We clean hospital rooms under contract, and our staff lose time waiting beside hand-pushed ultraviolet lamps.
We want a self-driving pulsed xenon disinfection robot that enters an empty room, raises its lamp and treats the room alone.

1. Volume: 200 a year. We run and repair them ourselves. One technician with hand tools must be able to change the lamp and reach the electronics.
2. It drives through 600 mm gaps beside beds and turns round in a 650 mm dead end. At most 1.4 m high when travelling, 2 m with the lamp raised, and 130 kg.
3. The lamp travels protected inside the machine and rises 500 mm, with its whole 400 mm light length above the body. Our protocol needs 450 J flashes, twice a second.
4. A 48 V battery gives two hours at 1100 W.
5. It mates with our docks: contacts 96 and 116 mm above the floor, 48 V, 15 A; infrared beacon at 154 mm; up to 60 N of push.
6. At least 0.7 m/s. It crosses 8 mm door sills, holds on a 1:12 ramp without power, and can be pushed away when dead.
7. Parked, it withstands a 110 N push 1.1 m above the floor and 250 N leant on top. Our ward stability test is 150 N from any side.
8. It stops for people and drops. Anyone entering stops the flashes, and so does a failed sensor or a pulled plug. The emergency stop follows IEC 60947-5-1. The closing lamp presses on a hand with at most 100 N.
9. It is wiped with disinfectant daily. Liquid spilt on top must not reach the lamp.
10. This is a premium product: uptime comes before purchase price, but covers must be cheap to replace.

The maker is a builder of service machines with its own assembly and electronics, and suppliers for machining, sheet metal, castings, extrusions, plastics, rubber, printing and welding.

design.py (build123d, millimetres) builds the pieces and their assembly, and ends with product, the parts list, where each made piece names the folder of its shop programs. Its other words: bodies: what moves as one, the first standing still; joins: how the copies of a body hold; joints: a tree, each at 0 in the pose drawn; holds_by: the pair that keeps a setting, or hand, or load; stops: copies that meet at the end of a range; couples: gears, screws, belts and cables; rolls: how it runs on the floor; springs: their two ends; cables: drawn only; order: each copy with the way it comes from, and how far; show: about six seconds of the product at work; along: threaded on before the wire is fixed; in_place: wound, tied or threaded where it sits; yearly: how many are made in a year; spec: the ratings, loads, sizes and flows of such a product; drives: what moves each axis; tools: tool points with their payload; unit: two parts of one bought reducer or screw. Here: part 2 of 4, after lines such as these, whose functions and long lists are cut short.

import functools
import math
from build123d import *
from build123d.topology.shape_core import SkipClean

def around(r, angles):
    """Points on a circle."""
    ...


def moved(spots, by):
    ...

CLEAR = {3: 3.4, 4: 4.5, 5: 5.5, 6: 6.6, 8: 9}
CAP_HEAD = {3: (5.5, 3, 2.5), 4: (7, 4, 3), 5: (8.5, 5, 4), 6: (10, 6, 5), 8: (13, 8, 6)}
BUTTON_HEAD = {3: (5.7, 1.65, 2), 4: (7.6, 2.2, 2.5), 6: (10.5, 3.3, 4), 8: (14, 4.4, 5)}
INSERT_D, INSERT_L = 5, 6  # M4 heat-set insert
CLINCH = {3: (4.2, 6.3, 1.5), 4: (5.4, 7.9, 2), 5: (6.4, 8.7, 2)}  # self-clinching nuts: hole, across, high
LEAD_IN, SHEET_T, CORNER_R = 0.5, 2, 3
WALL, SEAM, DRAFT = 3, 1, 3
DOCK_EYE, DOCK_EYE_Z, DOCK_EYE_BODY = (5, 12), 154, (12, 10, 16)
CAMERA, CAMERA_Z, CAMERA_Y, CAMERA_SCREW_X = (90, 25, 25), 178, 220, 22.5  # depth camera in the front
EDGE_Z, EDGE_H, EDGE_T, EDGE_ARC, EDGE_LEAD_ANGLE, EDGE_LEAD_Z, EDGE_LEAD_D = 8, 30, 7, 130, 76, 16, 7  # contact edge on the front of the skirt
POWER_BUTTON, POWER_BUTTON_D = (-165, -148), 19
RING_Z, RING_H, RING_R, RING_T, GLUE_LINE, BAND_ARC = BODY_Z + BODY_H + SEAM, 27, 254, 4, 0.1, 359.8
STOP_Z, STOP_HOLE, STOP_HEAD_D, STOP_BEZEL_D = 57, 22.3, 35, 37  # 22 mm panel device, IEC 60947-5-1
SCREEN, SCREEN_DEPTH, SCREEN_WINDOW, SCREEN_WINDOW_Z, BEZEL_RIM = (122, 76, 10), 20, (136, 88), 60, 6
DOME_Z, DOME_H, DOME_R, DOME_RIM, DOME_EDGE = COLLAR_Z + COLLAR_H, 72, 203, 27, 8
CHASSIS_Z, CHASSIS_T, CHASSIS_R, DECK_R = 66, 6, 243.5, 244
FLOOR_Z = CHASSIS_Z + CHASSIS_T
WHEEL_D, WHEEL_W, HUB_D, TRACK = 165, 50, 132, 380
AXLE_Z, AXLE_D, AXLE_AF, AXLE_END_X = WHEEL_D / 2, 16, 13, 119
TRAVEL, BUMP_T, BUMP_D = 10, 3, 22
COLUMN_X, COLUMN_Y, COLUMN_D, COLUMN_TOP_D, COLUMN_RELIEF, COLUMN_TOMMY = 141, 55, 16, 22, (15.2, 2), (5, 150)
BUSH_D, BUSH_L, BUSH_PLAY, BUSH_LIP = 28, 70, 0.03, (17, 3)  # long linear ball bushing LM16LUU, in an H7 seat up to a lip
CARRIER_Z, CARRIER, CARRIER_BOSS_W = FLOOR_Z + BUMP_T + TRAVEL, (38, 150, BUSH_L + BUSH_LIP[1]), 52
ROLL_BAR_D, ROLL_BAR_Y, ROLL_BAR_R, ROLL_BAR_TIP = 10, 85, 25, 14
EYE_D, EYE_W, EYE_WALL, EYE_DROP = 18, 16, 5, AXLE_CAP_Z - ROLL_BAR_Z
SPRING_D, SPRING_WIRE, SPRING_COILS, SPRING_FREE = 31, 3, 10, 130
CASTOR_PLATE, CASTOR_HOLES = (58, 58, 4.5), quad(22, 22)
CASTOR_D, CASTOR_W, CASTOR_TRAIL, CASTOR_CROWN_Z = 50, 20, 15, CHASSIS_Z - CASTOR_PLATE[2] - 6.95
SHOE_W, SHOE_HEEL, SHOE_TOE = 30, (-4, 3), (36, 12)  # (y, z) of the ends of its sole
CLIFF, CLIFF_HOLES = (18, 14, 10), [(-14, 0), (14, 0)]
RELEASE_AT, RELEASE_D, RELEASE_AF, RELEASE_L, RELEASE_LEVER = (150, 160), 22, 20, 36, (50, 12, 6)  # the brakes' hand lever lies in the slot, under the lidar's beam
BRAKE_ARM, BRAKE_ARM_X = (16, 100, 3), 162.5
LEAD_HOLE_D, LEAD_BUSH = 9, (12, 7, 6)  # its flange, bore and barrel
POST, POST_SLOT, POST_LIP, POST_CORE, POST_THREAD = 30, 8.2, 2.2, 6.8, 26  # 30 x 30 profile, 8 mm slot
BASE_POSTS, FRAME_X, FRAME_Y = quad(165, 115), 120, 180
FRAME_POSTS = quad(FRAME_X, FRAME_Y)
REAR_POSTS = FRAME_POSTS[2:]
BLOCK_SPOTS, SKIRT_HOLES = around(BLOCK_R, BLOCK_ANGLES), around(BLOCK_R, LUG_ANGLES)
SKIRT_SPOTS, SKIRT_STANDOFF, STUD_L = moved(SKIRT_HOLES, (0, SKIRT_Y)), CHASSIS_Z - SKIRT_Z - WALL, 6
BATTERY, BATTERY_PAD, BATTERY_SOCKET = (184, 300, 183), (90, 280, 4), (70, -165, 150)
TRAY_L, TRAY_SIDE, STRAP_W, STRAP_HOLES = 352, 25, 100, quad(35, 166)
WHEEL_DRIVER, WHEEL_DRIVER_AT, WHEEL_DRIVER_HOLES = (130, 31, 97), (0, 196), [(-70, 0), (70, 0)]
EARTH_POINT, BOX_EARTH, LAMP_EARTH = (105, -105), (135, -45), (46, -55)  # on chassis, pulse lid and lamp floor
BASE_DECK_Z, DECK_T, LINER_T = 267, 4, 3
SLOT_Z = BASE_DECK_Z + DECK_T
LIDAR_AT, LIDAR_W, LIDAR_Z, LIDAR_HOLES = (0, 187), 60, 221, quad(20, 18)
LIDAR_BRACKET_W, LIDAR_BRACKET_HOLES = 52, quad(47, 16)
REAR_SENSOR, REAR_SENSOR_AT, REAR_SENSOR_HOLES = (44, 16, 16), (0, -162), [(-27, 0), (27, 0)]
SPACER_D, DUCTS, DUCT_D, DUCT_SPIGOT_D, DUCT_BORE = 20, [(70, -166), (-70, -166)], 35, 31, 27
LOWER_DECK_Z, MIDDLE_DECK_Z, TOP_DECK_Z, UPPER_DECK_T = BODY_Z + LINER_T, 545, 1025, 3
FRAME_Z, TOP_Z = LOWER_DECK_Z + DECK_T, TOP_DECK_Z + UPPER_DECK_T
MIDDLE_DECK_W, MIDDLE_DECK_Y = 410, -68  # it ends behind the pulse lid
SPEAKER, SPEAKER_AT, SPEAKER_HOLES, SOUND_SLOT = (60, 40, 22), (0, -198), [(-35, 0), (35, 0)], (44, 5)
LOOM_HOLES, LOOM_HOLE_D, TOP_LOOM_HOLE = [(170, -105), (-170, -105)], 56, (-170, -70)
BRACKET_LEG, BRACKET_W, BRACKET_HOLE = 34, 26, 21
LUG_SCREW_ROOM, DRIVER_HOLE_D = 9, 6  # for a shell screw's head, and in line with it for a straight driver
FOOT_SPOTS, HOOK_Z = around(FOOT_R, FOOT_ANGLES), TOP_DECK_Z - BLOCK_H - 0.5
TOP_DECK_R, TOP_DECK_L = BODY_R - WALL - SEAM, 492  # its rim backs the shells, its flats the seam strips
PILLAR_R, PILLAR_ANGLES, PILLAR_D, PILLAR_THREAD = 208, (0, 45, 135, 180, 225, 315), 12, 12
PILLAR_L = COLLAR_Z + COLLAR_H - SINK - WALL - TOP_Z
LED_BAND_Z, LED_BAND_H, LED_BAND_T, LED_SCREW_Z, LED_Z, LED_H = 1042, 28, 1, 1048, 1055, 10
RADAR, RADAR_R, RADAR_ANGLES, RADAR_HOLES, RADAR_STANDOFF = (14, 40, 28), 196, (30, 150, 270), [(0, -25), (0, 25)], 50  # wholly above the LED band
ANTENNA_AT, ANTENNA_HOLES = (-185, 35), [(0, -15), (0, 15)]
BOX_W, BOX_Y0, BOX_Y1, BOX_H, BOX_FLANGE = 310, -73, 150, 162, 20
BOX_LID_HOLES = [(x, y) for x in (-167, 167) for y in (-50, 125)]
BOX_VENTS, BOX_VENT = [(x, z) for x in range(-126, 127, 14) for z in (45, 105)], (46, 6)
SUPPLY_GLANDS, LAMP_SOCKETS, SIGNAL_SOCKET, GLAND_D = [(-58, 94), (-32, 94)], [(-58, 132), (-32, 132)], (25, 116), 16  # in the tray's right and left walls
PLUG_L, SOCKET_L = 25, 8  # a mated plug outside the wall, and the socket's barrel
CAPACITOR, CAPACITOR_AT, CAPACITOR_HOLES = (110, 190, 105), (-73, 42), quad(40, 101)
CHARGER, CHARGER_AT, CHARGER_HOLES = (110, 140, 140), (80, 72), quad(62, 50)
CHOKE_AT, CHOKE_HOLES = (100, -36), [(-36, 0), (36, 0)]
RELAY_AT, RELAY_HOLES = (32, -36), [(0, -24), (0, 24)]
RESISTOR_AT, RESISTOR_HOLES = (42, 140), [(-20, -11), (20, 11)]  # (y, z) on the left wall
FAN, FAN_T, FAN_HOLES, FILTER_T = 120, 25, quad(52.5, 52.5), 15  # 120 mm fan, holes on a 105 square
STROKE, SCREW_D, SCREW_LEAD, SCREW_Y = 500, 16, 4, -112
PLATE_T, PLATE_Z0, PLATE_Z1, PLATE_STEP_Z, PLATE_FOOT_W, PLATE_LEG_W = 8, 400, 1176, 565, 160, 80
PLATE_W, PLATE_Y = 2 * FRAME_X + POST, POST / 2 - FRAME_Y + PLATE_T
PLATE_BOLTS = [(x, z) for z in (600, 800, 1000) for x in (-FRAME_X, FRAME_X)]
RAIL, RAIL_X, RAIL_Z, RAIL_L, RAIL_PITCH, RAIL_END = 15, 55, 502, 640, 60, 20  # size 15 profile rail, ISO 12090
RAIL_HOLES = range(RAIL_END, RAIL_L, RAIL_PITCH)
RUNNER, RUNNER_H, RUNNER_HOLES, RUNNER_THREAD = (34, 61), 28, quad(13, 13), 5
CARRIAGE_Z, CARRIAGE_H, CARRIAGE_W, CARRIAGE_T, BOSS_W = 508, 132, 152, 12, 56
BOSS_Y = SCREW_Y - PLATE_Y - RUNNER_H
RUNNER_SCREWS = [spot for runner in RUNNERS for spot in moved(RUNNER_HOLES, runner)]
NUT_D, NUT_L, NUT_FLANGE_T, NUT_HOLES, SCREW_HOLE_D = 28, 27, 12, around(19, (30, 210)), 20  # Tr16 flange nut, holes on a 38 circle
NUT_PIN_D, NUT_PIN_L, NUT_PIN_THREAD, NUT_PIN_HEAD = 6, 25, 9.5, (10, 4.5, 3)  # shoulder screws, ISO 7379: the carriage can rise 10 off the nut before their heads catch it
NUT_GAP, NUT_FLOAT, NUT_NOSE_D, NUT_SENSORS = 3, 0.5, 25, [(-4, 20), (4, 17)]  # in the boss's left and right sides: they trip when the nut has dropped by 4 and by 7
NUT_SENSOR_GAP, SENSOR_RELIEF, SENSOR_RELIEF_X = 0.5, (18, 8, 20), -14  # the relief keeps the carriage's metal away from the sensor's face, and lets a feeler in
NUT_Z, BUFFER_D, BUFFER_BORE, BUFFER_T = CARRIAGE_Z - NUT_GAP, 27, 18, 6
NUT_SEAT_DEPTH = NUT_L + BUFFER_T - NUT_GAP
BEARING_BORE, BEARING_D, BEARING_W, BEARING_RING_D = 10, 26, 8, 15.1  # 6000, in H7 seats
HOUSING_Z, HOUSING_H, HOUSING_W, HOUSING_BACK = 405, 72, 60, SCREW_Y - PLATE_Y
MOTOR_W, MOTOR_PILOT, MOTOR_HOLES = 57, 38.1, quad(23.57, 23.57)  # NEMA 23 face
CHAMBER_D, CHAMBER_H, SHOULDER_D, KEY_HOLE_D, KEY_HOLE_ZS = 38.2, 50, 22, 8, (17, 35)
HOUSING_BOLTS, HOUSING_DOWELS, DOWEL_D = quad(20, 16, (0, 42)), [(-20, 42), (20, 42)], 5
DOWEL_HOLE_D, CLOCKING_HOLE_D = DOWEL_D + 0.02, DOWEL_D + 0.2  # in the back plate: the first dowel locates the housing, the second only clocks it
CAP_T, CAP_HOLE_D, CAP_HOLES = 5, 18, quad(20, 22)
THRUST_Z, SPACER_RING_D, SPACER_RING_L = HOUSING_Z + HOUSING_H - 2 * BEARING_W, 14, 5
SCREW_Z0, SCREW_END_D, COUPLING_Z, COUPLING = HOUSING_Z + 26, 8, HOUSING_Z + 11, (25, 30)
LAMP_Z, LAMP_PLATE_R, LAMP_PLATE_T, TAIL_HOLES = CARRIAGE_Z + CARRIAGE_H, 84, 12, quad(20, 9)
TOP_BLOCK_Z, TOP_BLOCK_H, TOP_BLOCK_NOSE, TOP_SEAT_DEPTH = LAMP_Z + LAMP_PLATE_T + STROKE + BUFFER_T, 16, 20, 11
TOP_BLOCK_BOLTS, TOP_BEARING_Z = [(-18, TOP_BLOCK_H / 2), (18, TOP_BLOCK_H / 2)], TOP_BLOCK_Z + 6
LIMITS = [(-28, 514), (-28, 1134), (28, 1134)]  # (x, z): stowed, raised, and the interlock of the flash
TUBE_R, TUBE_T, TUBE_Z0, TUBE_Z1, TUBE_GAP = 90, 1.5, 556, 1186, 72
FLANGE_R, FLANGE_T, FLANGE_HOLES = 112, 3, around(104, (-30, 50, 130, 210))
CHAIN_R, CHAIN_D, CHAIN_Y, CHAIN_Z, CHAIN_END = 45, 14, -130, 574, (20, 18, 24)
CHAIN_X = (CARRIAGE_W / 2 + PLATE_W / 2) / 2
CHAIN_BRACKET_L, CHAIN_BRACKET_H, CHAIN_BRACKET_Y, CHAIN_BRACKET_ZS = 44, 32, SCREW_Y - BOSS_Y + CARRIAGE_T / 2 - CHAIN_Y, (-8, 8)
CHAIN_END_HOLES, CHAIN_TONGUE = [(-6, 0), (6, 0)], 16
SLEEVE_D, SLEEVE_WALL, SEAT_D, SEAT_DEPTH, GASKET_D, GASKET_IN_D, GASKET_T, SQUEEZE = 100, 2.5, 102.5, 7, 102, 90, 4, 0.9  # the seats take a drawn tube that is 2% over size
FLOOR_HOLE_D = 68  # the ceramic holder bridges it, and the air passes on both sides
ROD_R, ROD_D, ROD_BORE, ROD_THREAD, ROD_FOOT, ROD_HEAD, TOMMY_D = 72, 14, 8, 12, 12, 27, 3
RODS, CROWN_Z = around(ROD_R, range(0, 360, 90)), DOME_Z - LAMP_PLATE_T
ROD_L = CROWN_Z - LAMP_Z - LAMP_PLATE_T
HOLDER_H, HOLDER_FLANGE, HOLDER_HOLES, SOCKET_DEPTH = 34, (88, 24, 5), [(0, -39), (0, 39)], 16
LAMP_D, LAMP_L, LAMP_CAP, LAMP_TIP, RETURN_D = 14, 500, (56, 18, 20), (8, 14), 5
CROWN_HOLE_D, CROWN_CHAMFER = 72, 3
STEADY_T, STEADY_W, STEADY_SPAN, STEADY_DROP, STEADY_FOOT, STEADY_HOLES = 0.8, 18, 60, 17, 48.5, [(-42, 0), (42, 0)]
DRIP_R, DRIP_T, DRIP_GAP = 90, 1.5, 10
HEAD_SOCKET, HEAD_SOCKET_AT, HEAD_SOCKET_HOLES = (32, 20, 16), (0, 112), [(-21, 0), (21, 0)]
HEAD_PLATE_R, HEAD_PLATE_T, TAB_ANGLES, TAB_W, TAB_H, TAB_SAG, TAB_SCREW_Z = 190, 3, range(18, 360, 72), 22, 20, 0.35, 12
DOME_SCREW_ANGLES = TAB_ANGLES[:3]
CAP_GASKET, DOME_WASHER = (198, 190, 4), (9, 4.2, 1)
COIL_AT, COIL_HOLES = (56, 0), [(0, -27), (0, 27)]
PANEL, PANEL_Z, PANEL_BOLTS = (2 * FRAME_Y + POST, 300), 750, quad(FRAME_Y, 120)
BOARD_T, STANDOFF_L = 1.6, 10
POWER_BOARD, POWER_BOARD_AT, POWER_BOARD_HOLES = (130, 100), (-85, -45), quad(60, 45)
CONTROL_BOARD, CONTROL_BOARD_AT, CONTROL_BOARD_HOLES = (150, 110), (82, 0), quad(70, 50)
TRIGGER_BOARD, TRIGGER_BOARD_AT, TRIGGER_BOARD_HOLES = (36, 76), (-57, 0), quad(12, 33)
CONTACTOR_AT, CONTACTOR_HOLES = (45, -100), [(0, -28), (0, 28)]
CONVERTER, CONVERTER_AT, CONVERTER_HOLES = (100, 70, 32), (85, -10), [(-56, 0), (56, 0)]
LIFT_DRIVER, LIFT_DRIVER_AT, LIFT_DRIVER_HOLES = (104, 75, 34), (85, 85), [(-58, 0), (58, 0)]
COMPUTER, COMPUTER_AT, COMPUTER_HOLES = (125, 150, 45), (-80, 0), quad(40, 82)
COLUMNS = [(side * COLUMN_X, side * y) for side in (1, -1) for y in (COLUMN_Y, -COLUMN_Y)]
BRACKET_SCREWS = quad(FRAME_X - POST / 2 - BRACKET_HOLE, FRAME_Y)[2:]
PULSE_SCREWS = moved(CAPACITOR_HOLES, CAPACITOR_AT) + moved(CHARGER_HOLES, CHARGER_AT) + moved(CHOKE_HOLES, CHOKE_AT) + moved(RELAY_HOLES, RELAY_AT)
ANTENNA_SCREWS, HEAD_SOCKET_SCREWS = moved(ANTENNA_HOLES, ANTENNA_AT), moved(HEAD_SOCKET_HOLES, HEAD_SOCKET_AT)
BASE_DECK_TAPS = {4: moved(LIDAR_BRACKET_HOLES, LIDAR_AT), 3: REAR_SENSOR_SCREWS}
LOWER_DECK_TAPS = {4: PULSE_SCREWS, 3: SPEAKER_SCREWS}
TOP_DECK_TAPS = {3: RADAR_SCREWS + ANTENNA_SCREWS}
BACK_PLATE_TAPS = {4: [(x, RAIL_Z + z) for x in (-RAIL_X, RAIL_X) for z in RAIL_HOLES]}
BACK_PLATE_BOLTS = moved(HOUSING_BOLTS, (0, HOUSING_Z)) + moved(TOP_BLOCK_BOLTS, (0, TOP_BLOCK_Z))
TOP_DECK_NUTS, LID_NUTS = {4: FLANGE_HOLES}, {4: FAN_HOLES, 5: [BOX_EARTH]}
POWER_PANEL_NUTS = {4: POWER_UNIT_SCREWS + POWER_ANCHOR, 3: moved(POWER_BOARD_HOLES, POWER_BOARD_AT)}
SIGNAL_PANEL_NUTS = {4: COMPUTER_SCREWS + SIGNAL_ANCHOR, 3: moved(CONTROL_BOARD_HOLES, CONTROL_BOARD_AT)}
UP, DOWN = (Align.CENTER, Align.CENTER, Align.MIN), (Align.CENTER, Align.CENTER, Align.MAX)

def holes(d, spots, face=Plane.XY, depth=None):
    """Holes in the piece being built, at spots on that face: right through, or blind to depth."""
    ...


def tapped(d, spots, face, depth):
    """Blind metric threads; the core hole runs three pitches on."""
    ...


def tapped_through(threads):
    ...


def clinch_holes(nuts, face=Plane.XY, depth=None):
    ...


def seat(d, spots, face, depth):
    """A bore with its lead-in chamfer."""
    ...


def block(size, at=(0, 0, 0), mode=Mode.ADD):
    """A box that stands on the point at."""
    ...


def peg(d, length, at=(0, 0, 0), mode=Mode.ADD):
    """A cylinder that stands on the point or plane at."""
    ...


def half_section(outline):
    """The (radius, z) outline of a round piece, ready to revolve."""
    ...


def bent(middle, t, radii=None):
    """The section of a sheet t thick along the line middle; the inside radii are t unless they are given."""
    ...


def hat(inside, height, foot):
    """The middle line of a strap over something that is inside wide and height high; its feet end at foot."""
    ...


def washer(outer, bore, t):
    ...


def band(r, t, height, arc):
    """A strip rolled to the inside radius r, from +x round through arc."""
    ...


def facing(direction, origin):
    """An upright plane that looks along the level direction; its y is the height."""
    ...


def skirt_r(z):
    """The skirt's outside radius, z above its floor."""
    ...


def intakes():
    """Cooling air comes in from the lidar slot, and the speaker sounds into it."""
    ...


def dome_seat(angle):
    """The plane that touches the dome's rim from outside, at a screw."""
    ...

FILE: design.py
def make_bump_ring():
    return washer(BUMP_D, COLUMN_D, BUMP_T)


SPRING_Z = CARRIER_Z + CARRIER[2]


def make_suspension_spring():
    return washer(SPRING_D, SPRING_D - 2 * SPRING_WIRE, BASE_DECK_Z - SPRING_Z)


TRAY_X = (BATTERY[0] + 1 + SHEET_T) / 2
BATTERY_TRAY_LINE = [(-TRAY_X, TRAY_SIDE), (-TRAY_X, SHEET_T / 2), (TRAY_X, SHEET_T / 2), (TRAY_X, TRAY_SIDE)]
BATTERY_STRAP_LINE = hat(BATTERY[1] + 1, BATTERY[2] + BATTERY_PAD[2] - 1, TRAY_L / 2)  # it squeezes the pad by 1


def make_battery_tray():
    with BuildPart() as tray:
        extrude(Plane.XZ * bent(BATTERY_TRAY_LINE, SHEET_T), TRAY_L / 2, both=True)
        holes(CLEAR[6], STRAP_HOLES)
    return tray.part


def make_battery_strap():
    with BuildPart() as strap:
        extrude(Plane.YZ * bent(BATTERY_STRAP_LINE, SHEET_T), STRAP_W / 2, both=True)
        holes(CLEAR[6], STRAP_HOLES)
    return strap.part


def make_battery_pad():
    with BuildPart() as pad:
        with BuildSketch():
            RectangleRounded(*BATTERY_PAD[:2], 2 * CORNER_R)
        extrude(amount=BATTERY_PAD[2])
    return pad.part


RELEASE = Pos(*RELEASE_AT) * Rot(0, 0, 90 + math.degrees(math.atan2(RELEASE_AT[1], RELEASE_AT[0])))  # its x lies along the slot


def release_barrel(play=0):
    """Two flats keep it from turning in the deck."""
    with BuildSketch() as section:
        Circle((RELEASE_D + play) / 2)
        Rectangle(2 * RELEASE_D, RELEASE_AF + play, mode=Mode.INTERSECT)
    return section.sketch


def make_base_deck():
    with BuildPart() as deck:
        with BuildSketch():
            Circle(DECK_R)
            with Locations(LIDAR_AT):
                RectangleRounded(LIDAR_W + 3, LIDAR_W + 3, CORNER_R, mode=Mode.SUBTRACT)
            add(RELEASE * release_barrel(0.4), mode=Mode.SUBTRACT)
        extrude(amount=DECK_T)
        holes(CLEAR[8], BASE_POSTS)
        holes(CLEAR[6], COLUMNS)
        holes(DUCT_SPIGOT_D + 0.4, DUCTS)
        holes(POWER_BUTTON_D + 0.3, [POWER_BUTTON])
        holes(CLEAR[4] + 0.5, BLOCK_SPOTS)
        holes(DRIVER_HOLE_D, FOOT_SPOTS)
        holes(LEAD_HOLE_D, [REAR_SENSOR_AT])
        tapped_through(BASE_DECK_TAPS)
    return deck.part


LIDAR_BRACKET_LINE = [(x, -z) for x, z in hat(LIDAR_W + 6, BASE_DECK_Z - LIDAR_Z, 55)]


def make_lidar_bracket():
    with BuildPart() as bracket:
        extrude(Plane.XZ * bent(LIDAR_BRACKET_LINE, SHEET_T), LIDAR_BRACKET_W / 2, both=True)
        holes(CLEAR[4], LIDAR_BRACKET_HOLES)
        holes(CLEAR[3], LIDAR_HOLES)
        holes(16, [(0, 0)])
    return bracket.part


SLOT_H = LOWER_DECK_Z - SLOT_Z


def chamfered(d, length):
    """The outline of a plain round piece with a chamfer at each end."""
    return [(d / 2 - LEAD_IN, 0), (d / 2, LEAD_IN), (d / 2, length - LEAD_IN), (d / 2 - LEAD_IN, length)]


def make_slot_spacer():
    with BuildPart() as spacer:
        revolve(half_section([(CLEAR[8] / 2, 0), *chamfered(SPACER_D, SLOT_H), (CLEAR[8] / 2, SLOT_H)]), Axis.Z)
    return spacer.part


def duct_outline():
    """A spigot at each end lines the hole in a deck."""
    spigot, barrel, top = DUCT_SPIGOT_D / 2, DUCT_D / 2, SLOT_H + 2 * DECK_T
    return [(spigot - LEAD_IN, 0), (spigot, LEAD_IN), (spigot, DECK_T), (barrel, DECK_T), (barrel, top - DECK_T), (spigot, top - DECK_T), (spigot, top - LEAD_IN), (spigot - LEAD_IN, top)]


def make_cable_duct():
    with BuildPart() as duct:
        revolve(half_section([(DUCT_BORE / 2, 0), *duct_outline(), (DUCT_BORE / 2, SLOT_H + 2 * DECK_T)]), Axis.Z)
    return duct.part


# Frame and pulse supply

def make_lower_deck():
    with BuildPart() as deck:
        peg(2 * DECK_R, DECK_T)
        extrude(intakes(), DECK_T, mode=Mode.SUBTRACT)
        holes(CLEAR[8], BASE_POSTS + FRAME_POSTS)
        holes(DUCT_SPIGOT_D + 0.4, DUCTS)
        holes(CLEAR[4] + 0.5, FOOT_SPOTS)
        holes(DRIVER_HOLE_D, BLOCK_SPOTS)
        tapped_through(LOWER_DECK_TAPS)
    return deck.part


DECK_BRACKET_LINE = [(UPPER_DECK_T / 2, -BRACKET_LEG), (UPPER_DECK_T / 2, -UPPER_DECK_T / 2), (BRACKET_LEG, -UPPER_DECK_T / 2)]


def make_deck_bracket():
    with BuildPart() as bracket:
        extrude(Plane.XZ * bent(DECK_BRACKET_LINE, UPPER_DECK_T), BRACKET_W / 2, both=True)
        holes(CLEAR[6], [(0, -BRACKET_HOLE)], Plane.YZ)
        clinch_holes({5: [(BRACKET_HOLE, 0)]})
    return bracket.part


def make_middle_deck():
    """A yoke on the rear posts that holds the two looms."""
    with BuildPart() as deck:
        with BuildSketch() as plan:
            Circle(DECK_R)
            with Locations((0, MIDDLE_DECK_Y)):
                Rectangle(MIDDLE_DECK_W, RING_R, align=(Align.CENTER, Align.MAX), mode=Mode.INTERSECT)
            with Locations((0, PLATE_Y - PLATE_T - 2)):  # for the lift
                Rectangle(PLATE_FOOT_W + 6, RING_R, align=(Align.CENTER, Align.MIN), mode=Mode.SUBTRACT)
                Rectangle(HOUSING_W, 14, mode=Mode.SUBTRACT)
            with Locations((0, CHAIN_Y - 16)):  # for the loops of the drag chains
                Rectangle(2 * (CHAIN_X + CHAIN_END[0]), RING_R, align=(Align.CENTER, Align.MIN), mode=Mode.SUBTRACT)
            fillet(plan.vertices(), CORNER_R)
            with Locations(*REAR_POSTS):
                Rectangle(POST + 1, POST + 1, mode=Mode.SUBTRACT)
        extrude(amount=UPPER_DECK_T)
        holes(CLEAR[5], BRACKET_SCREWS)
        holes(LOOM_HOLE_D, LOOM_HOLES)
    return deck.part


def make_top_deck():
    with BuildPart() as deck:
        with BuildSketch() as plan:
            Circle(TOP_DECK_R)
            Rectangle(2 * RING_R, TOP_DECK_L, mode=Mode.INTERSECT)
            Circle(TUBE_R + 0.5, mode=Mode.SUBTRACT)
            with Locations((0, PLATE_Y - PLATE_T - 2)):  # the lift rises through it
                Rectangle(PLATE_W + 6, 92, align=(Align.CENTER, Align.MIN), mode=Mode.SUBTRACT)
                Rectangle(HOUSING_W, 14, mode=Mode.SUBTRACT)
            fillet(plan.vertices().filter_by(lambda v: -FRAME_Y < v.Y < -1), CORNER_R)
        extrude(amount=UPPER_DECK_T)
        holes(CLEAR[8], FRAME_POSTS)
        holes(CLEAR[4], around(PILLAR_R, PILLAR_ANGLES))
        holes(LOOM_HOLE_D, [TOP_LOOM_HOLE])
        tapped_through(TOP_DECK_TAPS)
        clinch_holes(TOP_DECK_NUTS)
    return deck.part


def make_collar_pillar():
    with BuildPart() as pillar:
        revolve(half_section([(0, 0), *chamfered(PILLAR_D, PILLAR_L), (0, PILLAR_L)]), Axis.Z)
        for end in (Plane.XY.offset(PILLAR_L), Plane.YX):
            tapped(4, [(0, 0)], end, PILLAR_THREAD)
        holes(3, [(0, LED_SCREW_Z - TOP_Z)], Plane.YZ)
    return pillar.part


def panel(nuts):
    with BuildPart() as sheet:
        with BuildSketch():
            RectangleRounded(*PANEL, 2 * CORNER_R)
        extrude(amount=SHEET_T)
        holes(CLEAR[6], PANEL_BOLTS)
        clinch_holes(nuts)
    return sheet.part


def make_power_panel():
    return panel(POWER_PANEL_NUTS)


def make_signal_panel():
    return panel(SIGNAL_PANEL_NUTS)


def board(size, fixings):
    with BuildPart() as laminate:
        with BuildSketch():
            RectangleRounded(*size, CORNER_R)
        extrude(amount=BOARD_T)
        holes(3.2, fixings)
    return laminate.part


def make_power_board():
    return board(POWER_BOARD, POWER_BOARD_HOLES)


def make_control_board():
    return board(CONTROL_BOARD, CONTROL_BOARD_HOLES)


def make_trigger_board():
    return board(TRIGGER_BOARD, TRIGGER_BOARD_HOLES)


PULSE_TRAY_LINE = [(x, BOX_H - z) for x, z in hat(BOX_W - 2 * SHEET_T, BOX_H - SHEET_T, BOX_W / 2 + BOX_FLANGE)]
PULSE_LID_LINE = [(y, z) for y, zs in ((BOX_Y0 - 2 * SHEET_T, (1, BOX_H + SHEET_T / 2)), (BOX_Y1 + 2 * SHEET_T, (BOX_H + SHEET_T / 2, 1))) for z in zs]
RESISTOR_FACE = facing((1, 0, 0), (SHEET_T - BOX_W / 2, *RESISTOR_AT))

RIGHT_WALL, LEFT_WALL = (facing((side, 0, 0), (side * BOX_W / 2, 0, 0)) for side in (1, -1))


def make_pulse_tray():
    with BuildPart() as tray:
        extrude(Plane.XZ.offset(-BOX_Y1) * bent(PULSE_TRAY_LINE, SHEET_T), BOX_Y1 - BOX_Y0, dir=(0, -1, 0))
        holes(CLEAR[4], PULSE_SCREWS)
        clinch_holes({4: BOX_LID_HOLES})
        clinch_holes({3: RESISTOR_HOLES}, RESISTOR_FACE, SHEET_T)
        holes(GLAND_D + 0.3, SUPPLY_GLANDS + LAMP_SOCKETS, RIGHT_WALL, SHEET_T)
        holes(GLAND_D + 0.3, [SIGNAL_SOCKET], LEFT_WALL, SHEET_T)
    return tray.part


def make_pulse_lid():
    """Air comes in by the slots in its front wall, and the fan on top blows it up the storage tube. No lead passes through it, and it slides out to the left."""
    with BuildPart() as lid:
        extrude(Plane.YZ * bent(PULSE_LID_LINE, SHEET_T), BOX_W / 2 + BOX_FLANGE, both=True)
        with BuildSketch(facing((0, 1, 0), (0, BOX_Y1, 0))):
            with Locations(*BOX_VENTS):
                SlotOverall(*BOX_VENT, rotation=90)
        extrude(amount=4 * SHEET_T, mode=Mode.SUBTRACT)
        with BuildSketch(Plane.XY.offset(BOX_H)):
            with Locations(*[(x, 0) for x in range(-45, 46, 10)]):
                SlotOverall(FAN - 30, 7, rotation=90)
        extrude(amount=SHEET_T, mode=Mode.SUBTRACT)
        holes(CLEAR[4], BOX_LID_HOLES)
        clinch_holes(LID_NUTS)
    return lid.part


# Lamp lift

def make_back_plate():
    """Drawn flat: y is the height above the floor. Its leg stands on the lower deck, and so sets the height of the lift."""
    leg, foot, head = PLATE_LEG_W / 2, PLATE_FOOT_W / 2, PLATE_W / 2
    half = [(leg, FRAME_Z), (leg, PLATE_Z0), (foot, PLATE_Z0), (foot, PLATE_STEP_Z), (head, PLATE_STEP_Z), (head, PLATE_Z1)]
    with BuildPart() as plate:
        with BuildSketch() as plan:
            Polygon(*half, *[(-x, y) for x, y in reversed(half)], align=None)
            fillet(plan.vertices(), 2 * CORNER_R)
        extrude(amount=PLATE_T)
        holes(CLEAR[6], PLATE_BOLTS + BACK_PLATE_BOLTS)
        holes(DOWEL_HOLE_D, moved(HOUSING_DOWELS[:1], (0, HOUSING_Z)))
        holes(CLOCKING_HOLE_D, moved(HOUSING_DOWELS[1:], (0, HOUSING_Z)))
        holes(8, [(-x, z) for x, z in LIMITS])
        tapped_through(BACK_PLATE_TAPS)
    return plate.part


def bearing_block_plan(width, nose):
    """A block that stands out from the back plate, round the screw's axis."""
    with BuildSketch() as plan:
        with Locations((0, -HOUSING_BACK)):
            RectangleRounded(width, HOUSING_BACK + nose, CORNER_R, align=(Align.CENTER, Align.MIN))
    return plan.sketch


BLOCK_BACK, HOUSING_FRONT = facing((0, -1, 0), (0, -HOUSING_BACK, 0)), facing((0, 1, 0), (0, HOUSING_W / 2, 0))


def make_screw_housing():
    """Thrust bearings above, the motor's pilot below, and the coupling between them."""
    top = Plane.XY.offset(HOUSING_H)
    with BuildPart() as housing:
        extrude(bearing_block_plan(HOUSING_W, HOUSING_W / 2), HOUSING_H)
        seat(BEARING_D, [(0, 0)], top, 2 * BEARING_W)
        seat(CHAMBER_D, [(0, 0)], Plane.YX, CHAMBER_H)
        holes(SHOULDER_D, [(0, 0)])
        tapped(4, CAP_HOLES, top, 10)
        tapped(4, MOTOR_HOLES, Plane.YX, 13)
        tapped(6, HOUSING_BOLTS, BLOCK_BACK, 14)
        holes(DOWEL_D - 0.02, HOUSING_DOWELS, BLOCK_BACK, 10)
        holes(KEY_HOLE_D, [(0, z) for z in KEY_HOLE_ZS], HOUSING_FRONT, HOUSING_W / 2)  # for the coupling's key
    return housing.part


def make_bearing_cap():
    with BuildPart() as cap:
        with BuildSketch():
            RectangleRounded(HOUSING_W - 2, HOUSING_W - 2, 2 * CORNER_R)
        extrude(amount=CAP_T)
        holes(CAP_HOLE_D, [(0, 0)])
        holes(CLEAR[4], CAP_HOLES)
        holes(NUT_PIN_HEAD[0] + 2, NUT_HOLES)  # the heads of the nut's pins sink into these when the lamp is stowed
    return cap.part


SPACER_RING_BORE = BEARING_BORE + 0.1


def make_bearing_spacer():
    with BuildPart() as spacer:
        revolve(half_section([(SPACER_RING_BORE / 2, 0), *chamfered(SPACER_RING_D, SPACER_RING_L), (SPACER_RING_BORE / 2, SPACER_RING_L)]), Axis.Z)
    return spacer.part


def make_lift_buffer():
    return washer(BUFFER_D, BUFFER_BORE, BUFFER_T)


def make_top_block():
    """The upper bearing floats in it."""
    with BuildPart() as bearer:
        extrude(bearing_block_plan(BOSS_W, TOP_BLOCK_NOSE), TOP_BLOCK_H)
        seat(BEARING_D, [(0, 0)], Plane.XY.offset(TOP_BLOCK_H), TOP_SEAT_DEPTH)
        holes(SCREW_HOLE_D, [(0, 0)])
        tapped(6, TOP_BLOCK_BOLTS, BLOCK_BACK, 14)
    return bearer.part


CARRIAGE_SIDES = [facing((side, 0, 0), (side * CARRIAGE_W / 2, CARRIAGE_T / 2 - BOSS_Y, CHAIN_Z - CARRIAGE_Z)) for side in (1, -1)]
BOSS_SIDES = [facing((side, 0, 0), (side * BOSS_W / 2, 0, 0)) for side in (-1, 1)]  # left, then right


def sensor_reliefs():
    """The right one runs into the end of a nut pin's hole, above the pin."""
    with BuildSketch(facing((0, 1, 0), (0, BOSS_Y, NUT_SENSORS[0][1]))) as mouth:
        with Locations((SENSOR_RELIEF_X, 0), (-SENSOR_RELIEF_X, 0)):
            SlotOverall(*SENSOR_RELIEF[:2], rotation=90)
    return mouth.sketch


def make_carriage():
    """Its flange lies on the four runners, and the lamp floor sits on top. Its boss rests on a rubber ring on the nut; two headed pins keep the nut from turning, and limit the float."""
    with BuildPart() as carriage:
        block((CARRIAGE_W, CARRIAGE_T, CARRIAGE_H), (0, CARRIAGE_T / 2 - BOSS_Y, 0))
        block((BOSS_W, 2 * BOSS_Y, CARRIAGE_H))
        seat(NUT_D + NUT_FLOAT, [(0, 0)], Plane.YX, NUT_SEAT_DEPTH)
        holes(SCREW_HOLE_D, [(0, 0)])
        holes(CLEAR[4], RUNNER_SCREWS, Plane.XZ)
        tapped(5, [(x, -y) for x, y in NUT_HOLES], Plane((0, 0, 0), (1, 0, 0), (0, 0, -1)), 12)
        extrude(sensor_reliefs(), -SENSOR_RELIEF[2], mode=Mode.SUBTRACT)
        for side, spot in zip(BOSS_SIDES, NUT_SENSORS):
            holes(8, [spot], side, BOSS_W / 2)
        tapped(5, TAIL_HOLES, Plane.XY.offset(CARRIAGE_H), 12)
        for side in CARRIAGE_SIDES:
            tapped(4, [(0, z) for z in CHAIN_BRACKET_ZS], side, 10)
    return carriage.part


CHAIN_WEB_Y = -CHAIN_END[1] / 2 - SHEET_T / 2
CHAIN_BRACKET_LINE = [(SHEET_T / 2, CHAIN_BRACKET_Y + 7), (SHEET_T / 2, CHAIN_WEB_Y), (CHAIN_BRACKET_L, CHAIN_WEB_Y)]
CHAIN_WEB = facing((0, 1, 0), (CHAIN_X - CARRIAGE_W / 2, -CHAIN_END[1] / 2, 0))


def make_chain_bracket():
    with BuildPart() as bracket:
        extrude(bent(CHAIN_BRACKET_LINE, SHEET_T), CHAIN_BRACKET_H / 2, both=True)
        holes(CLEAR[4], [(CHAIN_BRACKET_Y, z) for z in CHAIN_BRACKET_ZS], Plane.YZ)
        clinch_holes({3: CHAIN_END_HOLES}, CHAIN_WEB, SHEET_T)
    return bracket.part


def make_storage_tube():
    """Open along the rear, where the carriage reaches in."""
    return band(TUBE_R - TUBE_T, TUBE_T, TUBE_Z1 - TUBE_Z0, 360 - TUBE_GAP)


def make_tube_flange():
    with BuildPart() as flange:
        with BuildSketch() as plan:
            Circle(FLANGE_R)
            Circle(TUBE_R + 0.1, mode=Mode.SUBTRACT)
            with Locations((0, -TUBE_R * math.cos(math.radians(TUBE_GAP / 2)) + 1)):
                Rectangle(2 * FLANGE_R, FLANGE_R, align=(Align.CENTER, Align.MAX), mode=Mode.SUBTRACT)
            fillet(plan.vertices().group_by(Axis.Y)[0], CORNER_R)
        extrude(amount=FLANGE_T)
        holes(CLEAR[4], FLANGE_HOLES)
    return flange.part


# Lamp head

def lamp_floor_plan():
    with BuildSketch() as plan:
        Circle(LAMP_PLATE_R)
        with Locations((0, SCREW_Y - BOSS_Y)):
            Rectangle(BOSS_W, LAMP_PLATE_R, align=(Align.CENTER, Align.MIN))
        fillet(plan.vertices().filter_by(lambda v: v.Y < -1), 7)
    return plan.sketch


def lamp_seat():
    """The recess for the quartz sleeve."""
    seat(SEAT_D, [(0, 0)], Plane.XY.offset(LAMP_PLATE_T), SEAT_DEPTH)


TAIL_SCREWS, TAIL_SINK = moved(TAIL_HOLES, (0, SCREW_Y)), (10, 5.5)
TRIGGER_SCREWS = moved(TRIGGER_BOARD_HOLES, TRIGGER_BOARD_AT) + moved(COIL_HOLES, COIL_AT)


def make_lamp_floor():
    with BuildPart() as floor:
        extrude(lamp_floor_plan(), LAMP_PLATE_T)
        lamp_seat()
        holes(FLOOR_HOLE_D, [(0, 0)])
        holes(SCREW_HOLE_D, [(0, SCREW_Y)])
        holes(CLEAR[5], TAIL_SCREWS)
        holes(TAIL_SINK[0], TAIL_SCREWS, Plane.XY.offset(LAMP_PLATE_T), TAIL_SINK[1])
        tapped_through({ROD_THREAD: RODS, 5: [LAMP_EARTH], 3: TRIGGER_SCREWS + HOLDER_HOLES})
    return floor.part


ROD_HOLE_D = ROD_THREAD + 0.2


def make_lamp_crown():
    """The lamp is put in and drawn out through its middle; the edge that enters the collar is chamfered."""
    with BuildPart() as crown:
        peg(2 * LAMP_PLATE_R, LAMP_PLATE_T)
        chamfer(crown.edges().group_by(Axis.Z)[-1], CROWN_CHAMFER)
        lamp_seat()
        holes(CROWN_HOLE_D, [(0, 0)])
        holes(ROD_HOLE_D, RODS)
        tapped_through({4: FAN_HOLES, 3: STEADY_HOLES})
    return crown.part


STEADY_LINE = [(side * x, STEADY_T / 2 - z) for side in (-1, 1) for x, z in ((STEADY_SPAN / 2, STEADY_DROP), (STEADY_SPAN / 2, 0), (STEADY_FOOT, 0))[::side]]


def make_lamp_steady():
    """A stirrup across the crown that is dropped over the lamp's tip, in plain view. It lies on the lamp's cap and keeps the pins in their sockets, and is thin enough to give with the lamp's length."""
    with BuildPart() as steady:
        extrude(Plane.XZ * bent(STEADY_LINE, STEADY_T), STEADY_W / 2, both=True)
        holes(CLEAR[3], STEADY_HOLES)
        holes(LAMP_TIP[0] + 0.5, [(0, 0)])
    return steady.part


def make_drip_cap():
    """What drips through the dome runs off it, clear of the fan and the hollow rods, and over the head plate's rim into the collar's gutter."""
    with BuildPart() as disc:
        peg(2 * DRIP_R, DRIP_T)
        holes(CLEAR[4], [(0, 0), *FAN_HOLES])
    return disc.part


ROD_RELIEF = (10.6, 2)


def rod_end(length):
    """The outline of an M12 x 1 end, from its shoulder at 0 out to length."""
    r, (neck, width) = ROD_THREAD / 2, ROD_RELIEF
    return [(ROD_D / 2, 0), (neck / 2, 0), (neck / 2, width), (r, width), (r, length - 0.7), (r - 0.7, length)]


def make_cage_rod():
    """A tube, so that the head's lead can run up inside one; a bar in its cross hole tightens it."""
    foot, head = [(r, -z) for r, z in reversed(rod_end(ROD_FOOT))], [(r, ROD_L + z) for r, z in rod_end(ROD_HEAD)]
    with BuildPart() as rod:
        revolve(half_section([(ROD_BORE / 2, -ROD_FOOT), *foot, *head, (ROD_BORE / 2, ROD_L + ROD_HEAD)]), Axis.Z)
        holes(TOMMY_D, [(0, ROD_L / 2)], Plane.YZ)
    return rod.part


def make_sleeve_gasket():
    return washer(GASKET_D, GASKET_IN_D, GASKET_T)


def tab_line():
    """The middle line of a tab of the head plate: it leans in with the dome's rim, and its edges touch it."""
    slope, r = math.tan(math.radians(DRAFT)), DOME_R - WALL - HEAD_PLATE_T / 2 - TAB_SAG
    return [(HEAD_PLATE_R - 10, HEAD_PLATE_T / 2), (r - slope * HEAD_PLATE_T / 2, HEAD_PLATE_T / 2), (r - slope * TAB_H, TAB_H)]


def make_head_plate():
    """It shields the dome from the light, and carries the filter and the fan."""
    with BuildPart() as plate:
        peg(2 * HEAD_PLATE_R, HEAD_PLATE_T)
        for a in TAB_ANGLES:
            extrude(Plane.XZ.rotated((0, 0, a)) * bent(tab_line(), HEAD_PLATE_T), TAB_W / 2, both=True)
        holes(SLEEVE_D, [(0, 0)])
        holes(ROD_HOLE_D + 0.3, RODS)
        holes(CLEAR[4], FAN_HOLES)
        holes(3, HEAD_SOCKET_SCREWS)
        for a in DOME_SCREW_ANGLES:
            clinch_holes({4: [(0, 0)]}, dome_seat(a), 3 * WALL)
    return plate.part


# Standard parts

def hexagon(across_flats, z, height, mode=Mode.ADD):
    with BuildSketch(Plane.XY.offset(z)) as flats:
        RegularPolygon(across_flats / 2, 6, major_radius=False)
    extrude(flats.sketch, height, mode=mode)


@functools.cache
def make_cap_screw(d, length):
    head, high, key = CAP_HEAD[d]
    with BuildPart() as screw:
        revolve(half_section([(0, -length), (0.4 * d, -length), (d / 2, 0.1 * d - length), (d / 2, 0), (head / 2, 0), (head / 2, 0.9 * high), (0.45 * head, high), (0, high)]), Axis.Z)
        hexagon(key, 0.45 * high, high, Mode.SUBTRACT)
    return screw.part


@functools.cache
def make_button_screw(d, length):
    head, high, key = BUTTON_HEAD[d]
    with BuildPart() as screw:
        with BuildSketch(Plane.XZ):
            with BuildLine():
                Polyline((0.32 * head, high), (0, high), (0, -length), (0.4 * d, -length), (d / 2, 0.1 * d - length), (d / 2, 0), (head / 2, 0), (head / 2, 0.15 * high))
                RadiusArc((head / 2, 0.15 * high), (0.32 * head, high), -0.6 * head)
            make_face()
        revolve(axis=Axis.Z)
        hexagon(key, 0.4 * high, high, Mode.SUBTRACT)
    return screw.part


def make_nut_pin():
    """Its origin is the shoulder, which is tightened against the carriage."""
    head, high, key = NUT_PIN_HEAD
    with BuildPart() as pin:
        peg(5, NUT_PIN_THREAD, (0, 0, -NUT_PIN_THREAD))
        peg(NUT_PIN_D, NUT_PIN_L)
        peg(head, high, (0, 0, NUT_PIN_L))
        chamfer(pin.edges().group_by(Axis.Z)[0] + pin.edges().group_by(Axis.Z)[-1], LEAD_IN)
        hexagon(key, NUT_PIN_L + 0.45 * high, high, Mode.SUBTRACT)
    return pin.part


def make_nut(d, across_flats, height):
    with BuildPart() as nut:
        hexagon(across_flats, 0, height)
        holes(d, [(0, 0)])
    return nut.part


def make_insert():
    with BuildPart() as insert:
        peg(INSERT_D, INSERT_L, (0, 0, -INSERT_L))
        holes(4, [(0, 0)])
    return insert.part


@functools.cache
def make_clinch_nut(d):
    shank, across, high = CLINCH[d]
    with BuildPart() as nut:
        peg(across, high)
        peg(shank, 0.9, (0, 0, -0.9))
        holes(d, [(0, 0)])
    return nut.part


def make_standoff(d, across_flats, length):
    with BuildPart() as standoff:
        hexagon(across_flats, 0, length)
        peg(d, STUD_L, (0, 0, -STUD_L))
        holes(d, [(0, 0)], Plane.XY.offset(length), 2 * d)
    return standoff.part


def make_t_nut():
    """Its origin is on the face of the post; a sprung ball on the slot's floor keeps it where it is pushed to."""
    with BuildPart() as nut:
        block((12.6, 16, 4), (0, 0, -POST_LIP - 4))
        block((POST_SLOT - 0.4, 16, 1.8), (0, 0, -POST_LIP))
        with Locations((0, 5.5, -7)):
            Sphere(2)
        holes(6, [(0, 0)])
    return nut.part


def make_dowel(d, length):
    with BuildPart() as dowel:
        revolve(half_section([(0, 0), *chamfered(d, length), (0, length)]), Axis.Z)
    return dowel.part


def make_gland():
    with BuildPart() as gland:
        peg(GLAND_D, 8, (0, 0, -8))
        hexagon(19, 0, 3.5)
        revolve(half_section([(0, 3.5), (7.6, 3.5), (7.6, 5.5), (10.6, 5.5), (10.6, 19), (7.6, 25), (0, 25)]), Axis.Z)
        holes(10, [(0, 0)])
    return gland.part


def make_socket():
    """A round panel socket, with its keyed plug locked on."""
    with BuildPart() as socket:
        peg(GLAND_D, SOCKET_L, (0, 0, -SOCKET_L))
        peg(20, 3)
        peg(18, PLUG_L - 8)
        peg(12, PLUG_L)
    return socket.part


def make_grommet():
    """For a deck 3 thick."""
    r, t = LOOM_HOLE_D / 2, UPPER_DECK_T
    with BuildPart() as grommet:
        revolve(half_section([(r - 3, -2), (r + 3, -2), (r + 3, 0), (r, 0), (r, t), (r + 3, t), (r + 3, t + 2), (r - 3, t + 2)]), Axis.Z)
    return grommet.part


def make_lead_bush():
    """Pushed into the hole behind a sensor, down to its flange."""
    flange, bore, barrel = LEAD_BUSH
    with BuildPart() as bush:
        peg(flange, 1.5)
        peg(LEAD_HOLE_D, barrel, (0, 0, -barrel))
        chamfer(bush.edges().group_by(Axis.Z)[0], LEAD_IN)
        holes(bore, [(0, 0)])
    return bush.part


def make_earth_lug():
    return washer(12, 5.3, 1)


def make_cap_gasket():
    return washer(*CAP_GASKET)  # a strip, laid in a ring and butted


# Bought units, to their catalogue sizes

def make_guide_bush():
    with BuildPart() as bush:
        bore = (COLUMN_D + BUSH_PLAY) / 2
        revolve(half_section([(bore, 0), *chamfered(BUSH_D - BUSH_PLAY, BUSH_L), (bore, BUSH_L)]), Axis.Z)
    return bush.part


def make_bar_bush():
    return washer(EYE_D, ROLL_BAR_D, EYE_W)


def make_hub_stator():
    """The fixed part of a hub motor: flatted axle, stator, and brake with the arm that anchors its release cable. Its origin is the middle of the wheel; z points outward."""
    end, shoulder = AXLE_END_X - TRACK / 2, COLUMN_X + CARRIER[0] / 2 - TRACK / 2
    with BuildPart() as stator:
        peg(AXLE_D, shoulder - end, (0, 0, end))
        block((AXLE_D, AXLE_AF, shoulder - end), (0, 0, end), Mode.INTERSECT)
        peg(20, 18 - shoulder, (0, 0, shoulder))
        Cylinder(HUB_D / 2 - 10, 28)
        with Locations((0, 0, BRAKE_ARM_X - TRACK / 2)):
            Cylinder(30, BRAKE_ARM[2])
            Box(*BRAKE_ARM, align=(Align.CENTER, Align.MIN, Align.CENTER))
            with Locations((0, BRAKE_ARM[1])):
                Box(BRAKE_ARM[0], 12, 9, align=(Align.CENTER, Align.MAX, Align.CENTER))
    return stator.part


def make_release_body():
    """A quarter turn of its cam draws both brake cables by 8 mm, and opens its switch."""
    with BuildPart() as body:
        extrude(release_barrel(), -RELEASE_L)
        peg(RELEASE_D + 6, 5)
    return body.part


def make_release_lever():
    """It lies along the slot while the brakes work, and stands out of it while they are off."""
    length, width, t = RELEASE_LEVER
    with BuildPart() as lever:
        with BuildSketch(Plane.XY.offset(5)):
            Circle(RELEASE_D / 2)
            SlotCenterPoint((length / 2, 0), (length, 0), width)
        extrude(amount=t)
        fillet(lever.edges().group_by(Axis.Z)[-1], 1.5)
    return lever.part


def make_contact_edge():
    with BuildPart() as edge:
        with BuildSketch(Plane.XZ) as section:
            Polygon(*[(skirt_r(z) + out, z) for out, z in ((0, EDGE_Z), (EDGE_T, EDGE_Z), (EDGE_T, EDGE_Z + EDGE_H), (0, EDGE_Z + EDGE_H))], align=None)
            fillet(section.vertices().sort_by(Axis.X)[-2:], EDGE_T - 2)
        revolve(axis=Axis.Z, revolution_arc=EDGE_ARC)
    return edge.part


def make_hub_rotor():
    with BuildPart() as rotor:
        Cylinder(HUB_D / 2, WHEEL_W)
        chamfer(rotor.edges().filter_by(GeomType.CIRCLE), 2)
        Cylinder(HUB_D / 2 - 9, 28.2, mode=Mode.SUBTRACT)
        peg(20.1, WHEEL_W, (0, 0, 18.1 - WHEEL_W), Mode.SUBTRACT)
        holes(22, around(40, range(0, 360, 60)), Plane.XY.offset(WHEEL_W / 2), 3)
    return rotor.part


def make_tyre():
    with BuildPart() as tyre:
        Cylinder(WHEEL_D / 2, WHEEL_W - 4)
        fillet(tyre.edges().filter_by(GeomType.CIRCLE), 8)
        holes(HUB_D, [(0, 0)])
    return tyre.part


def make_castor_plate():
    """The parts of a castor have their origin on the floor, under the swivel."""
    under = CHASSIS_Z - CASTOR_PLATE[2]
    with BuildPart() as plate:
        with BuildSketch(Plane.XY.offset(under)):
            RectangleRounded(*CASTOR_PLATE[:2], 6)
        extrude(amount=CASTOR_PLATE[2])
        holes(CLEAR[6], CASTOR_HOLES)
        peg(12, 7, (0, 0, under - 7))
        peg(18, 2, (0, 0, under - 9))
    return plate.part


def make_castor_fork():
    crown, axle = CASTOR_CROWN_Z, (-CASTOR_TRAIL, CASTOR_D / 2)
    with BuildPart() as fork:
        with BuildSketch(Plane.YZ):
            Polygon((14, crown + 1), (-14, crown + 1), (axle[0] - 7, axle[1] + 1), (axle[0] + 6, axle[1] - 4), align=None)
            with Locations(axle):
                Circle(8)
        extrude(amount=CASTOR_W / 2 + 2.5, both=True)
        block((CASTOR_W + 1, 2 * CASTOR_D, CHASSIS_Z), mode=Mode.SUBTRACT)
        peg(40, 6.9, (0, 0, crown))
        holes(12.1, [(0, 0)])
        with Locations(Plane.YZ), Locations(axle):
            Cylinder(4, CASTOR_W + 7)
    return fork.part


def make_castor_shoe():
    """It hangs on the axle, bears under the crown, and swivels with the fork, so that it always leads."""
    axle, (heel, low), (toe, high) = (-CASTOR_TRAIL, CASTOR_D / 2), SHOE_HEEL, SHOE_TOE
    with BuildPart() as shoe:
        with BuildSketch(Plane.YZ) as side:
            Polygon((heel - 6, low), SHOE_HEEL, SHOE_TOE, (toe, high + 6), (19, CASTOR_CROWN_Z), (13, CASTOR_CROWN_Z), (axle[0] - 6, axle[1] + 8), (axle[0] - 10, axle[1]), align=None)
            fillet(side.vertices(), 2)
        extrude(amount=SHOE_W / 2, both=True)
        with Locations(Plane.YZ), Locations(axle):
            Cylinder(CASTOR_D / 2 + 2, CASTOR_W + 1, mode=Mode.SUBTRACT)
        add(make_castor_fork(), mode=Mode.SUBTRACT)
    return shoe.part


def make_castor_wheel():
    with BuildPart() as wheel:
        with Locations(Plane.YZ), Locations((-CASTOR_TRAIL, CASTOR_D / 2)):
            Cylinder(CASTOR_D / 2, CASTOR_W)
            fillet(wheel.edges().filter_by(GeomType.CIRCLE), 4)
            Cylinder(8, CASTOR_W + 0.8)
            Hole(4.05)
    return wheel.part


def make_battery():
    """With its discharge socket on the right and its charge and CAN sockets on the left of the rear face."""
    x, y, z = BATTERY_SOCKET
    with BuildPart() as battery:
        block(BATTERY)
        fillet(battery.edges(), 4)
        for side in (1, -1):
            block((28, 30, 36), (side * x, y + 1, z - FLOOR_Z - SHEET_T))
    return battery.part


def footed(size, fixings, clear=CLEAR[4], fins=0):
    """A case on a sheet foot that reaches out to its screws; fins: the number of cooling grooves in its top."""
    reach = [max(size[k] / 2, *(abs(spot[k]) + 5 for spot in fixings)) for k in (0, 1)]
    with BuildPart() as case:
        with BuildSketch():
            RectangleRounded(*size[:2], 2)
        extrude(amount=size[2])
        block((2 * reach[0], 2 * reach[1], SHEET_T))
        holes(clear, fixings)
        if fins:
            with Locations((0, 0, size[2])), GridLocations(0, size[1] / (fins + 3), 1, fins):
                Box(size[0] - 36, 3, 8, mode=Mode.SUBTRACT)
    return case.part


def make_wheel_driver():
    return footed(WHEEL_DRIVER, WHEEL_DRIVER_HOLES)


def make_lift_driver():
    return footed(LIFT_DRIVER, LIFT_DRIVER_HOLES, fins=7)


def make_converter():
    return footed(CONVERTER, CONVERTER_HOLES, fins=7)


def make_computer():
    return footed(COMPUTER, COMPUTER_HOLES, fins=16)


def make_capacitor_charger():
    return footed(CHARGER, CHARGER_HOLES, fins=12)


def make_contactor():
    with BuildPart() as contactor:
        add(footed((40, 40, 6), CONTACTOR_HOLES))
        peg(40, 44)
        for y in (-9, 9):
            peg(8, 50, (0, y, 0))
    return contactor.part


def make_dump_relay():
    return footed((30, 36, 60), RELAY_HOLES)


def make_trigger_coil():
    return footed((26, 42, 28), COIL_HOLES, CLEAR[3])


def make_motion_sensor():
    return footed(RADAR, RADAR_HOLES, CLEAR[3])

def make_cliff_sensor():
    return footed(CLIFF, CLIFF_HOLES, CLEAR[3])


def make_rear_sensor():
    return footed(REAR_SENSOR, REAR_SENSOR_HOLES, CLEAR[3])


def make_head_socket():
    return footed(HEAD_SOCKET, HEAD_SOCKET_HOLES, CLEAR[3])


def make_speaker():
    """Its cone looks down."""
    with BuildPart() as speaker:
        add(footed(SPEAKER, SPEAKER_HOLES, CLEAR[3]))
        with BuildSketch():
            SlotOverall(SPEAKER[0] - 8, SPEAKER[1] - 8)
        extrude(amount=3, mode=Mode.SUBTRACT)
    return speaker.part


def make_antenna():
    with BuildPart() as antenna:
        add(footed((20, 20, 12), ANTENNA_HOLES, CLEAR[3]))
        peg(10, 90)
    return antenna.part


def make_thermostat():
    with BuildPart() as thermostat:
        hexagon(16, 0, 9)
        peg(4, STUD_L, (0, 0, -STUD_L))
    return thermostat.part


def make_dump_resistor():
    with BuildPart() as resistor:
        block((50, 30, SHEET_T))
        block((50, 15, 16))
        holes(CLEAR[3], RESISTOR_HOLES)
    return resistor.part


def make_choke():
    with BuildPart() as choke:
        add(footed((58, 58, 4), CHOKE_HOLES))
        peg(58, 66)
    return choke.part


def make_capacitor():
    with BuildPart() as capacitor:
        add(footed(CAPACITOR, CAPACITOR_HOLES))
        for y in (-30, 30):
            peg(26, 16, (0, y, CAPACITOR[2]))
            peg(10, 28, (0, y, CAPACITOR[2]))
    return capacitor.part


def make_fan():
    with BuildPart() as fan:
        with BuildSketch():
            RectangleRounded(FAN, FAN, 6)
            Circle(FAN / 2 - 2, mode=Mode.SUBTRACT)
        extrude(amount=FAN_T)
        peg(42, FAN_T - 1, (0, 0, 1))
        with Locations((0, 0, FAN_T - 1)):
            Box(FAN - 2, 4, 2)
            Box(4, FAN - 2, 2)
        with PolarLocations(36, 7), Locations((0, 0, 11)):
            Box(36, 24, 1.2, rotation=(35, 0, 0))
        holes(CLEAR[4], FAN_HOLES)
    return fan.part


def make_ozone_filter():
    """A carbon honeycomb in a frame with a fan's holes."""
    with BuildPart() as cartridge:
        with BuildSketch():
            RectangleRounded(FAN, FAN, 6)
            with HexLocations(6.5, 7, 7):
                RegularPolygon(6, 6, mode=Mode.SUBTRACT)
        extrude(amount=FILTER_T)
        holes(CLEAR[4], FAN_HOLES)
    return cartridge.part


def make_lidar():
    with BuildPart() as lidar:
        with BuildSketch():
            RectangleRounded(LIDAR_W, LIDAR_W, 5)
        extrude(amount=54)
        revolve(half_section([(0, 54), (28, 54), (25, 84), (22, 86), (0, 86)]), Axis.Z)
        holes(3, LIDAR_HOLES, Plane((0, 0, 0), (1, 0, 0), (0, 0, -1)), 6)
    return lidar.part


def make_depth_camera():
    with BuildPart() as camera:
        with BuildSketch():
            SlotOverall(CAMERA[0], CAMERA[2])
        extrude(amount=CAMERA[1])
        holes(10, [(-30, 0), (0, 0), (30, 0)], Plane.XY.offset(CAMERA[1]), 1)
        holes(3, [(-CAMERA_SCREW_X, 0), (CAMERA_SCREW_X, 0)], Plane((0, 0, 0), (1, 0, 0), (0, 0, -1)), 6)
    return camera.part


def make_docking_receiver():
    with BuildPart() as receiver:
        Box(DOCK_EYE_BODY[0], DOCK_EYE_BODY[2], DOCK_EYE_BODY[1], align=DOWN)
        with BuildSketch():
            SlotOverall(DOCK_EYE[1] - 0.6, DOCK_EYE[0] - 0.6, rotation=90)
        extrude(amount=2.5)
    return receiver.part


def make_power_switch():
    with BuildPart() as switch:
        peg(POWER_BUTTON_D, 30, (0, 0, -30))
        peg(22, 5)
    return switch.part


def make_power_button():
    with BuildPart() as button:
        peg(20, 5, (0, 0, 5))
        fillet(button.edges().group_by(Axis.Z)[-1], 2)
    return button.part


def make_stop_body():
    """Bezel, threaded barrel and two normally closed contacts."""
    with BuildPart() as body:
        peg(STOP_BEZEL_D, 6)
        fillet(body.edges().group_by(Axis.Z)[-1], 2)
        peg(22, 18, (0, 0, -18))
        block((15, 15, 24), (0, 0, -42))
    return body.part


def make_stop_head():
    with BuildPart() as head:
        peg(STOP_HEAD_D, 14, (0, 0, 11))
        fillet(head.edges().group_by(Axis.Z)[-1], 4)
        peg(20, 5, (0, 0, 6))
    return head.part


def make_touch_screen():
    with BuildPart() as screen:
        block(SCREEN)
    return screen.part


def make_led_strip():
    return band(PILLAR_R + PILLAR_D / 2 + LED_BAND_T, 2.5, LED_H, BAND_ARC - 2)


def rail_section(play):
    with BuildSketch(Plane.XZ) as section:
        Rectangle(RAIL + 2 * play, RAIL + play, align=(Align.CENTER, Align.MIN))
        with Locations((-RAIL / 2, 9), (RAIL / 2, 9)):
            Circle(2 - play, mode=Mode.SUBTRACT)
    return section.sketch


def make_rail():
    with BuildPart() as rail:
        extrude(rail_section(0), RAIL_L, dir=(0, 1, 0))
        holes(CLEAR[4], [(0, y) for y in RAIL_HOLES])
        holes(7.5, [(0, y) for y in RAIL_HOLES], Plane.XY.offset(RAIL), 5.3)
    return rail.part


def make_runner():
    with BuildPart() as runner:
        block((*RUNNER, RUNNER_H - 4.3), (0, 0, 4.3))
        extrude(rail_section(0.03), RUNNER[1], both=True, mode=Mode.SUBTRACT)
        holes(4, RUNNER_HOLES, Plane.XY.offset(RUNNER_H), RUNNER_THREAD)
    return runner.part


def make_lead_screw():
    """Tr16 x 4, with the supplier's standard ends: coupling stub, M10 x 1 and bearing journals, all inside the thread's 11.5 root; the top one is k5."""
    ends, journal = SCREW_END_D / 2, BEARING_BORE / 2
    steps = [(ends, SCREW_Z0, COUPLING_Z + COUPLING[1] + 1), (journal, COUPLING_Z + COUPLING[1] + 1, HOUSING_Z + HOUSING_H), (SCREW_D / 2, HOUSING_Z + HOUSING_H, TOP_BEARING_Z), (journal + 0.005, TOP_BEARING_Z, TOP_BEARING_Z + BEARING_W + 1)]
    with BuildPart() as screw:
        for r, z0, z1 in steps:
            peg(2 * r, z1 - z0, (0, 0, z0 - SCREW_Z0))
        chamfer(screw.edges().group_by(Axis.Z)[0] + screw.edges().group_by(Axis.Z)[-1], LEAD_IN)
    return screw.part


def make_lead_nut():
    """Its origin is the upper face of its flange, which slides on the two pins."""
    nose = NUT_Z - HOUSING_Z - HOUSING_H - CAP_T - BUFFER_T
    with BuildPart() as nut:
        peg(48, NUT_FLANGE_T, (0, 0, -NUT_FLANGE_T))
        Box(48, 2 * BOSS_Y, 2 * NUT_FLANGE_T, mode=Mode.INTERSECT)
        peg(NUT_D - 0.05, NUT_L)
        peg(NUT_NOSE_D, nose, (0, 0, -nose))
        holes(SCREW_D + 0.1, [(0, 0)])
        holes(NUT_PIN_D + NUT_FLOAT, NUT_HOLES)
    return nut.part


def make_bearing_inner():
    return washer(BEARING_RING_D, BEARING_BORE, BEARING_W)


def make_bearing_outer():
    with BuildPart() as ring:
        peg(BEARING_D, BEARING_W)
        holes(BEARING_RING_D + 0.1, [(0, 0)])
        for face in (Plane.XY.offset(BEARING_W), Plane.YX):
            holes(SHOULDER_D - 1, [(0, 0)], face, 0.4)
    return ring.part


def make_lift_stator():
    """Its origin is the middle of the NEMA 23 face; the encoder is at the far end."""
    with BuildPart() as stator:
        block((MOTOR_W, MOTOR_W, 56), (0, 0, -56))
        chamfer(stator.edges().filter_by(Axis.Z), 16)
        with BuildSketch():
            RectangleRounded(MOTOR_W, MOTOR_W, 4)
        extrude(amount=-5)
        peg(MOTOR_PILOT, 1.6)
        peg(46, 18, (0, 0, -74))
        holes(5, MOTOR_HOLES)
        peg(8.1, 60, (0, 0, -54), Mode.SUBTRACT)
        peg(36, 38.2, (0, 0, -47.1), Mode.SUBTRACT)
    return stator.part


def make_lift_rotor():
    with BuildPart() as rotor:
        peg(8, 74, (0, 0, -53))
        peg(35, 38, (0, 0, -47))
    return rotor.part


def make_coupling():
    d, length = COUPLING
    with BuildPart() as coupling:
        peg(d, length)
        holes(SCREW_END_D, [(0, 0)])
    return coupling.part


LIMIT_REACH = RUNNER_H - 0.8  # the gap to the carriage is set on the sensor's thread
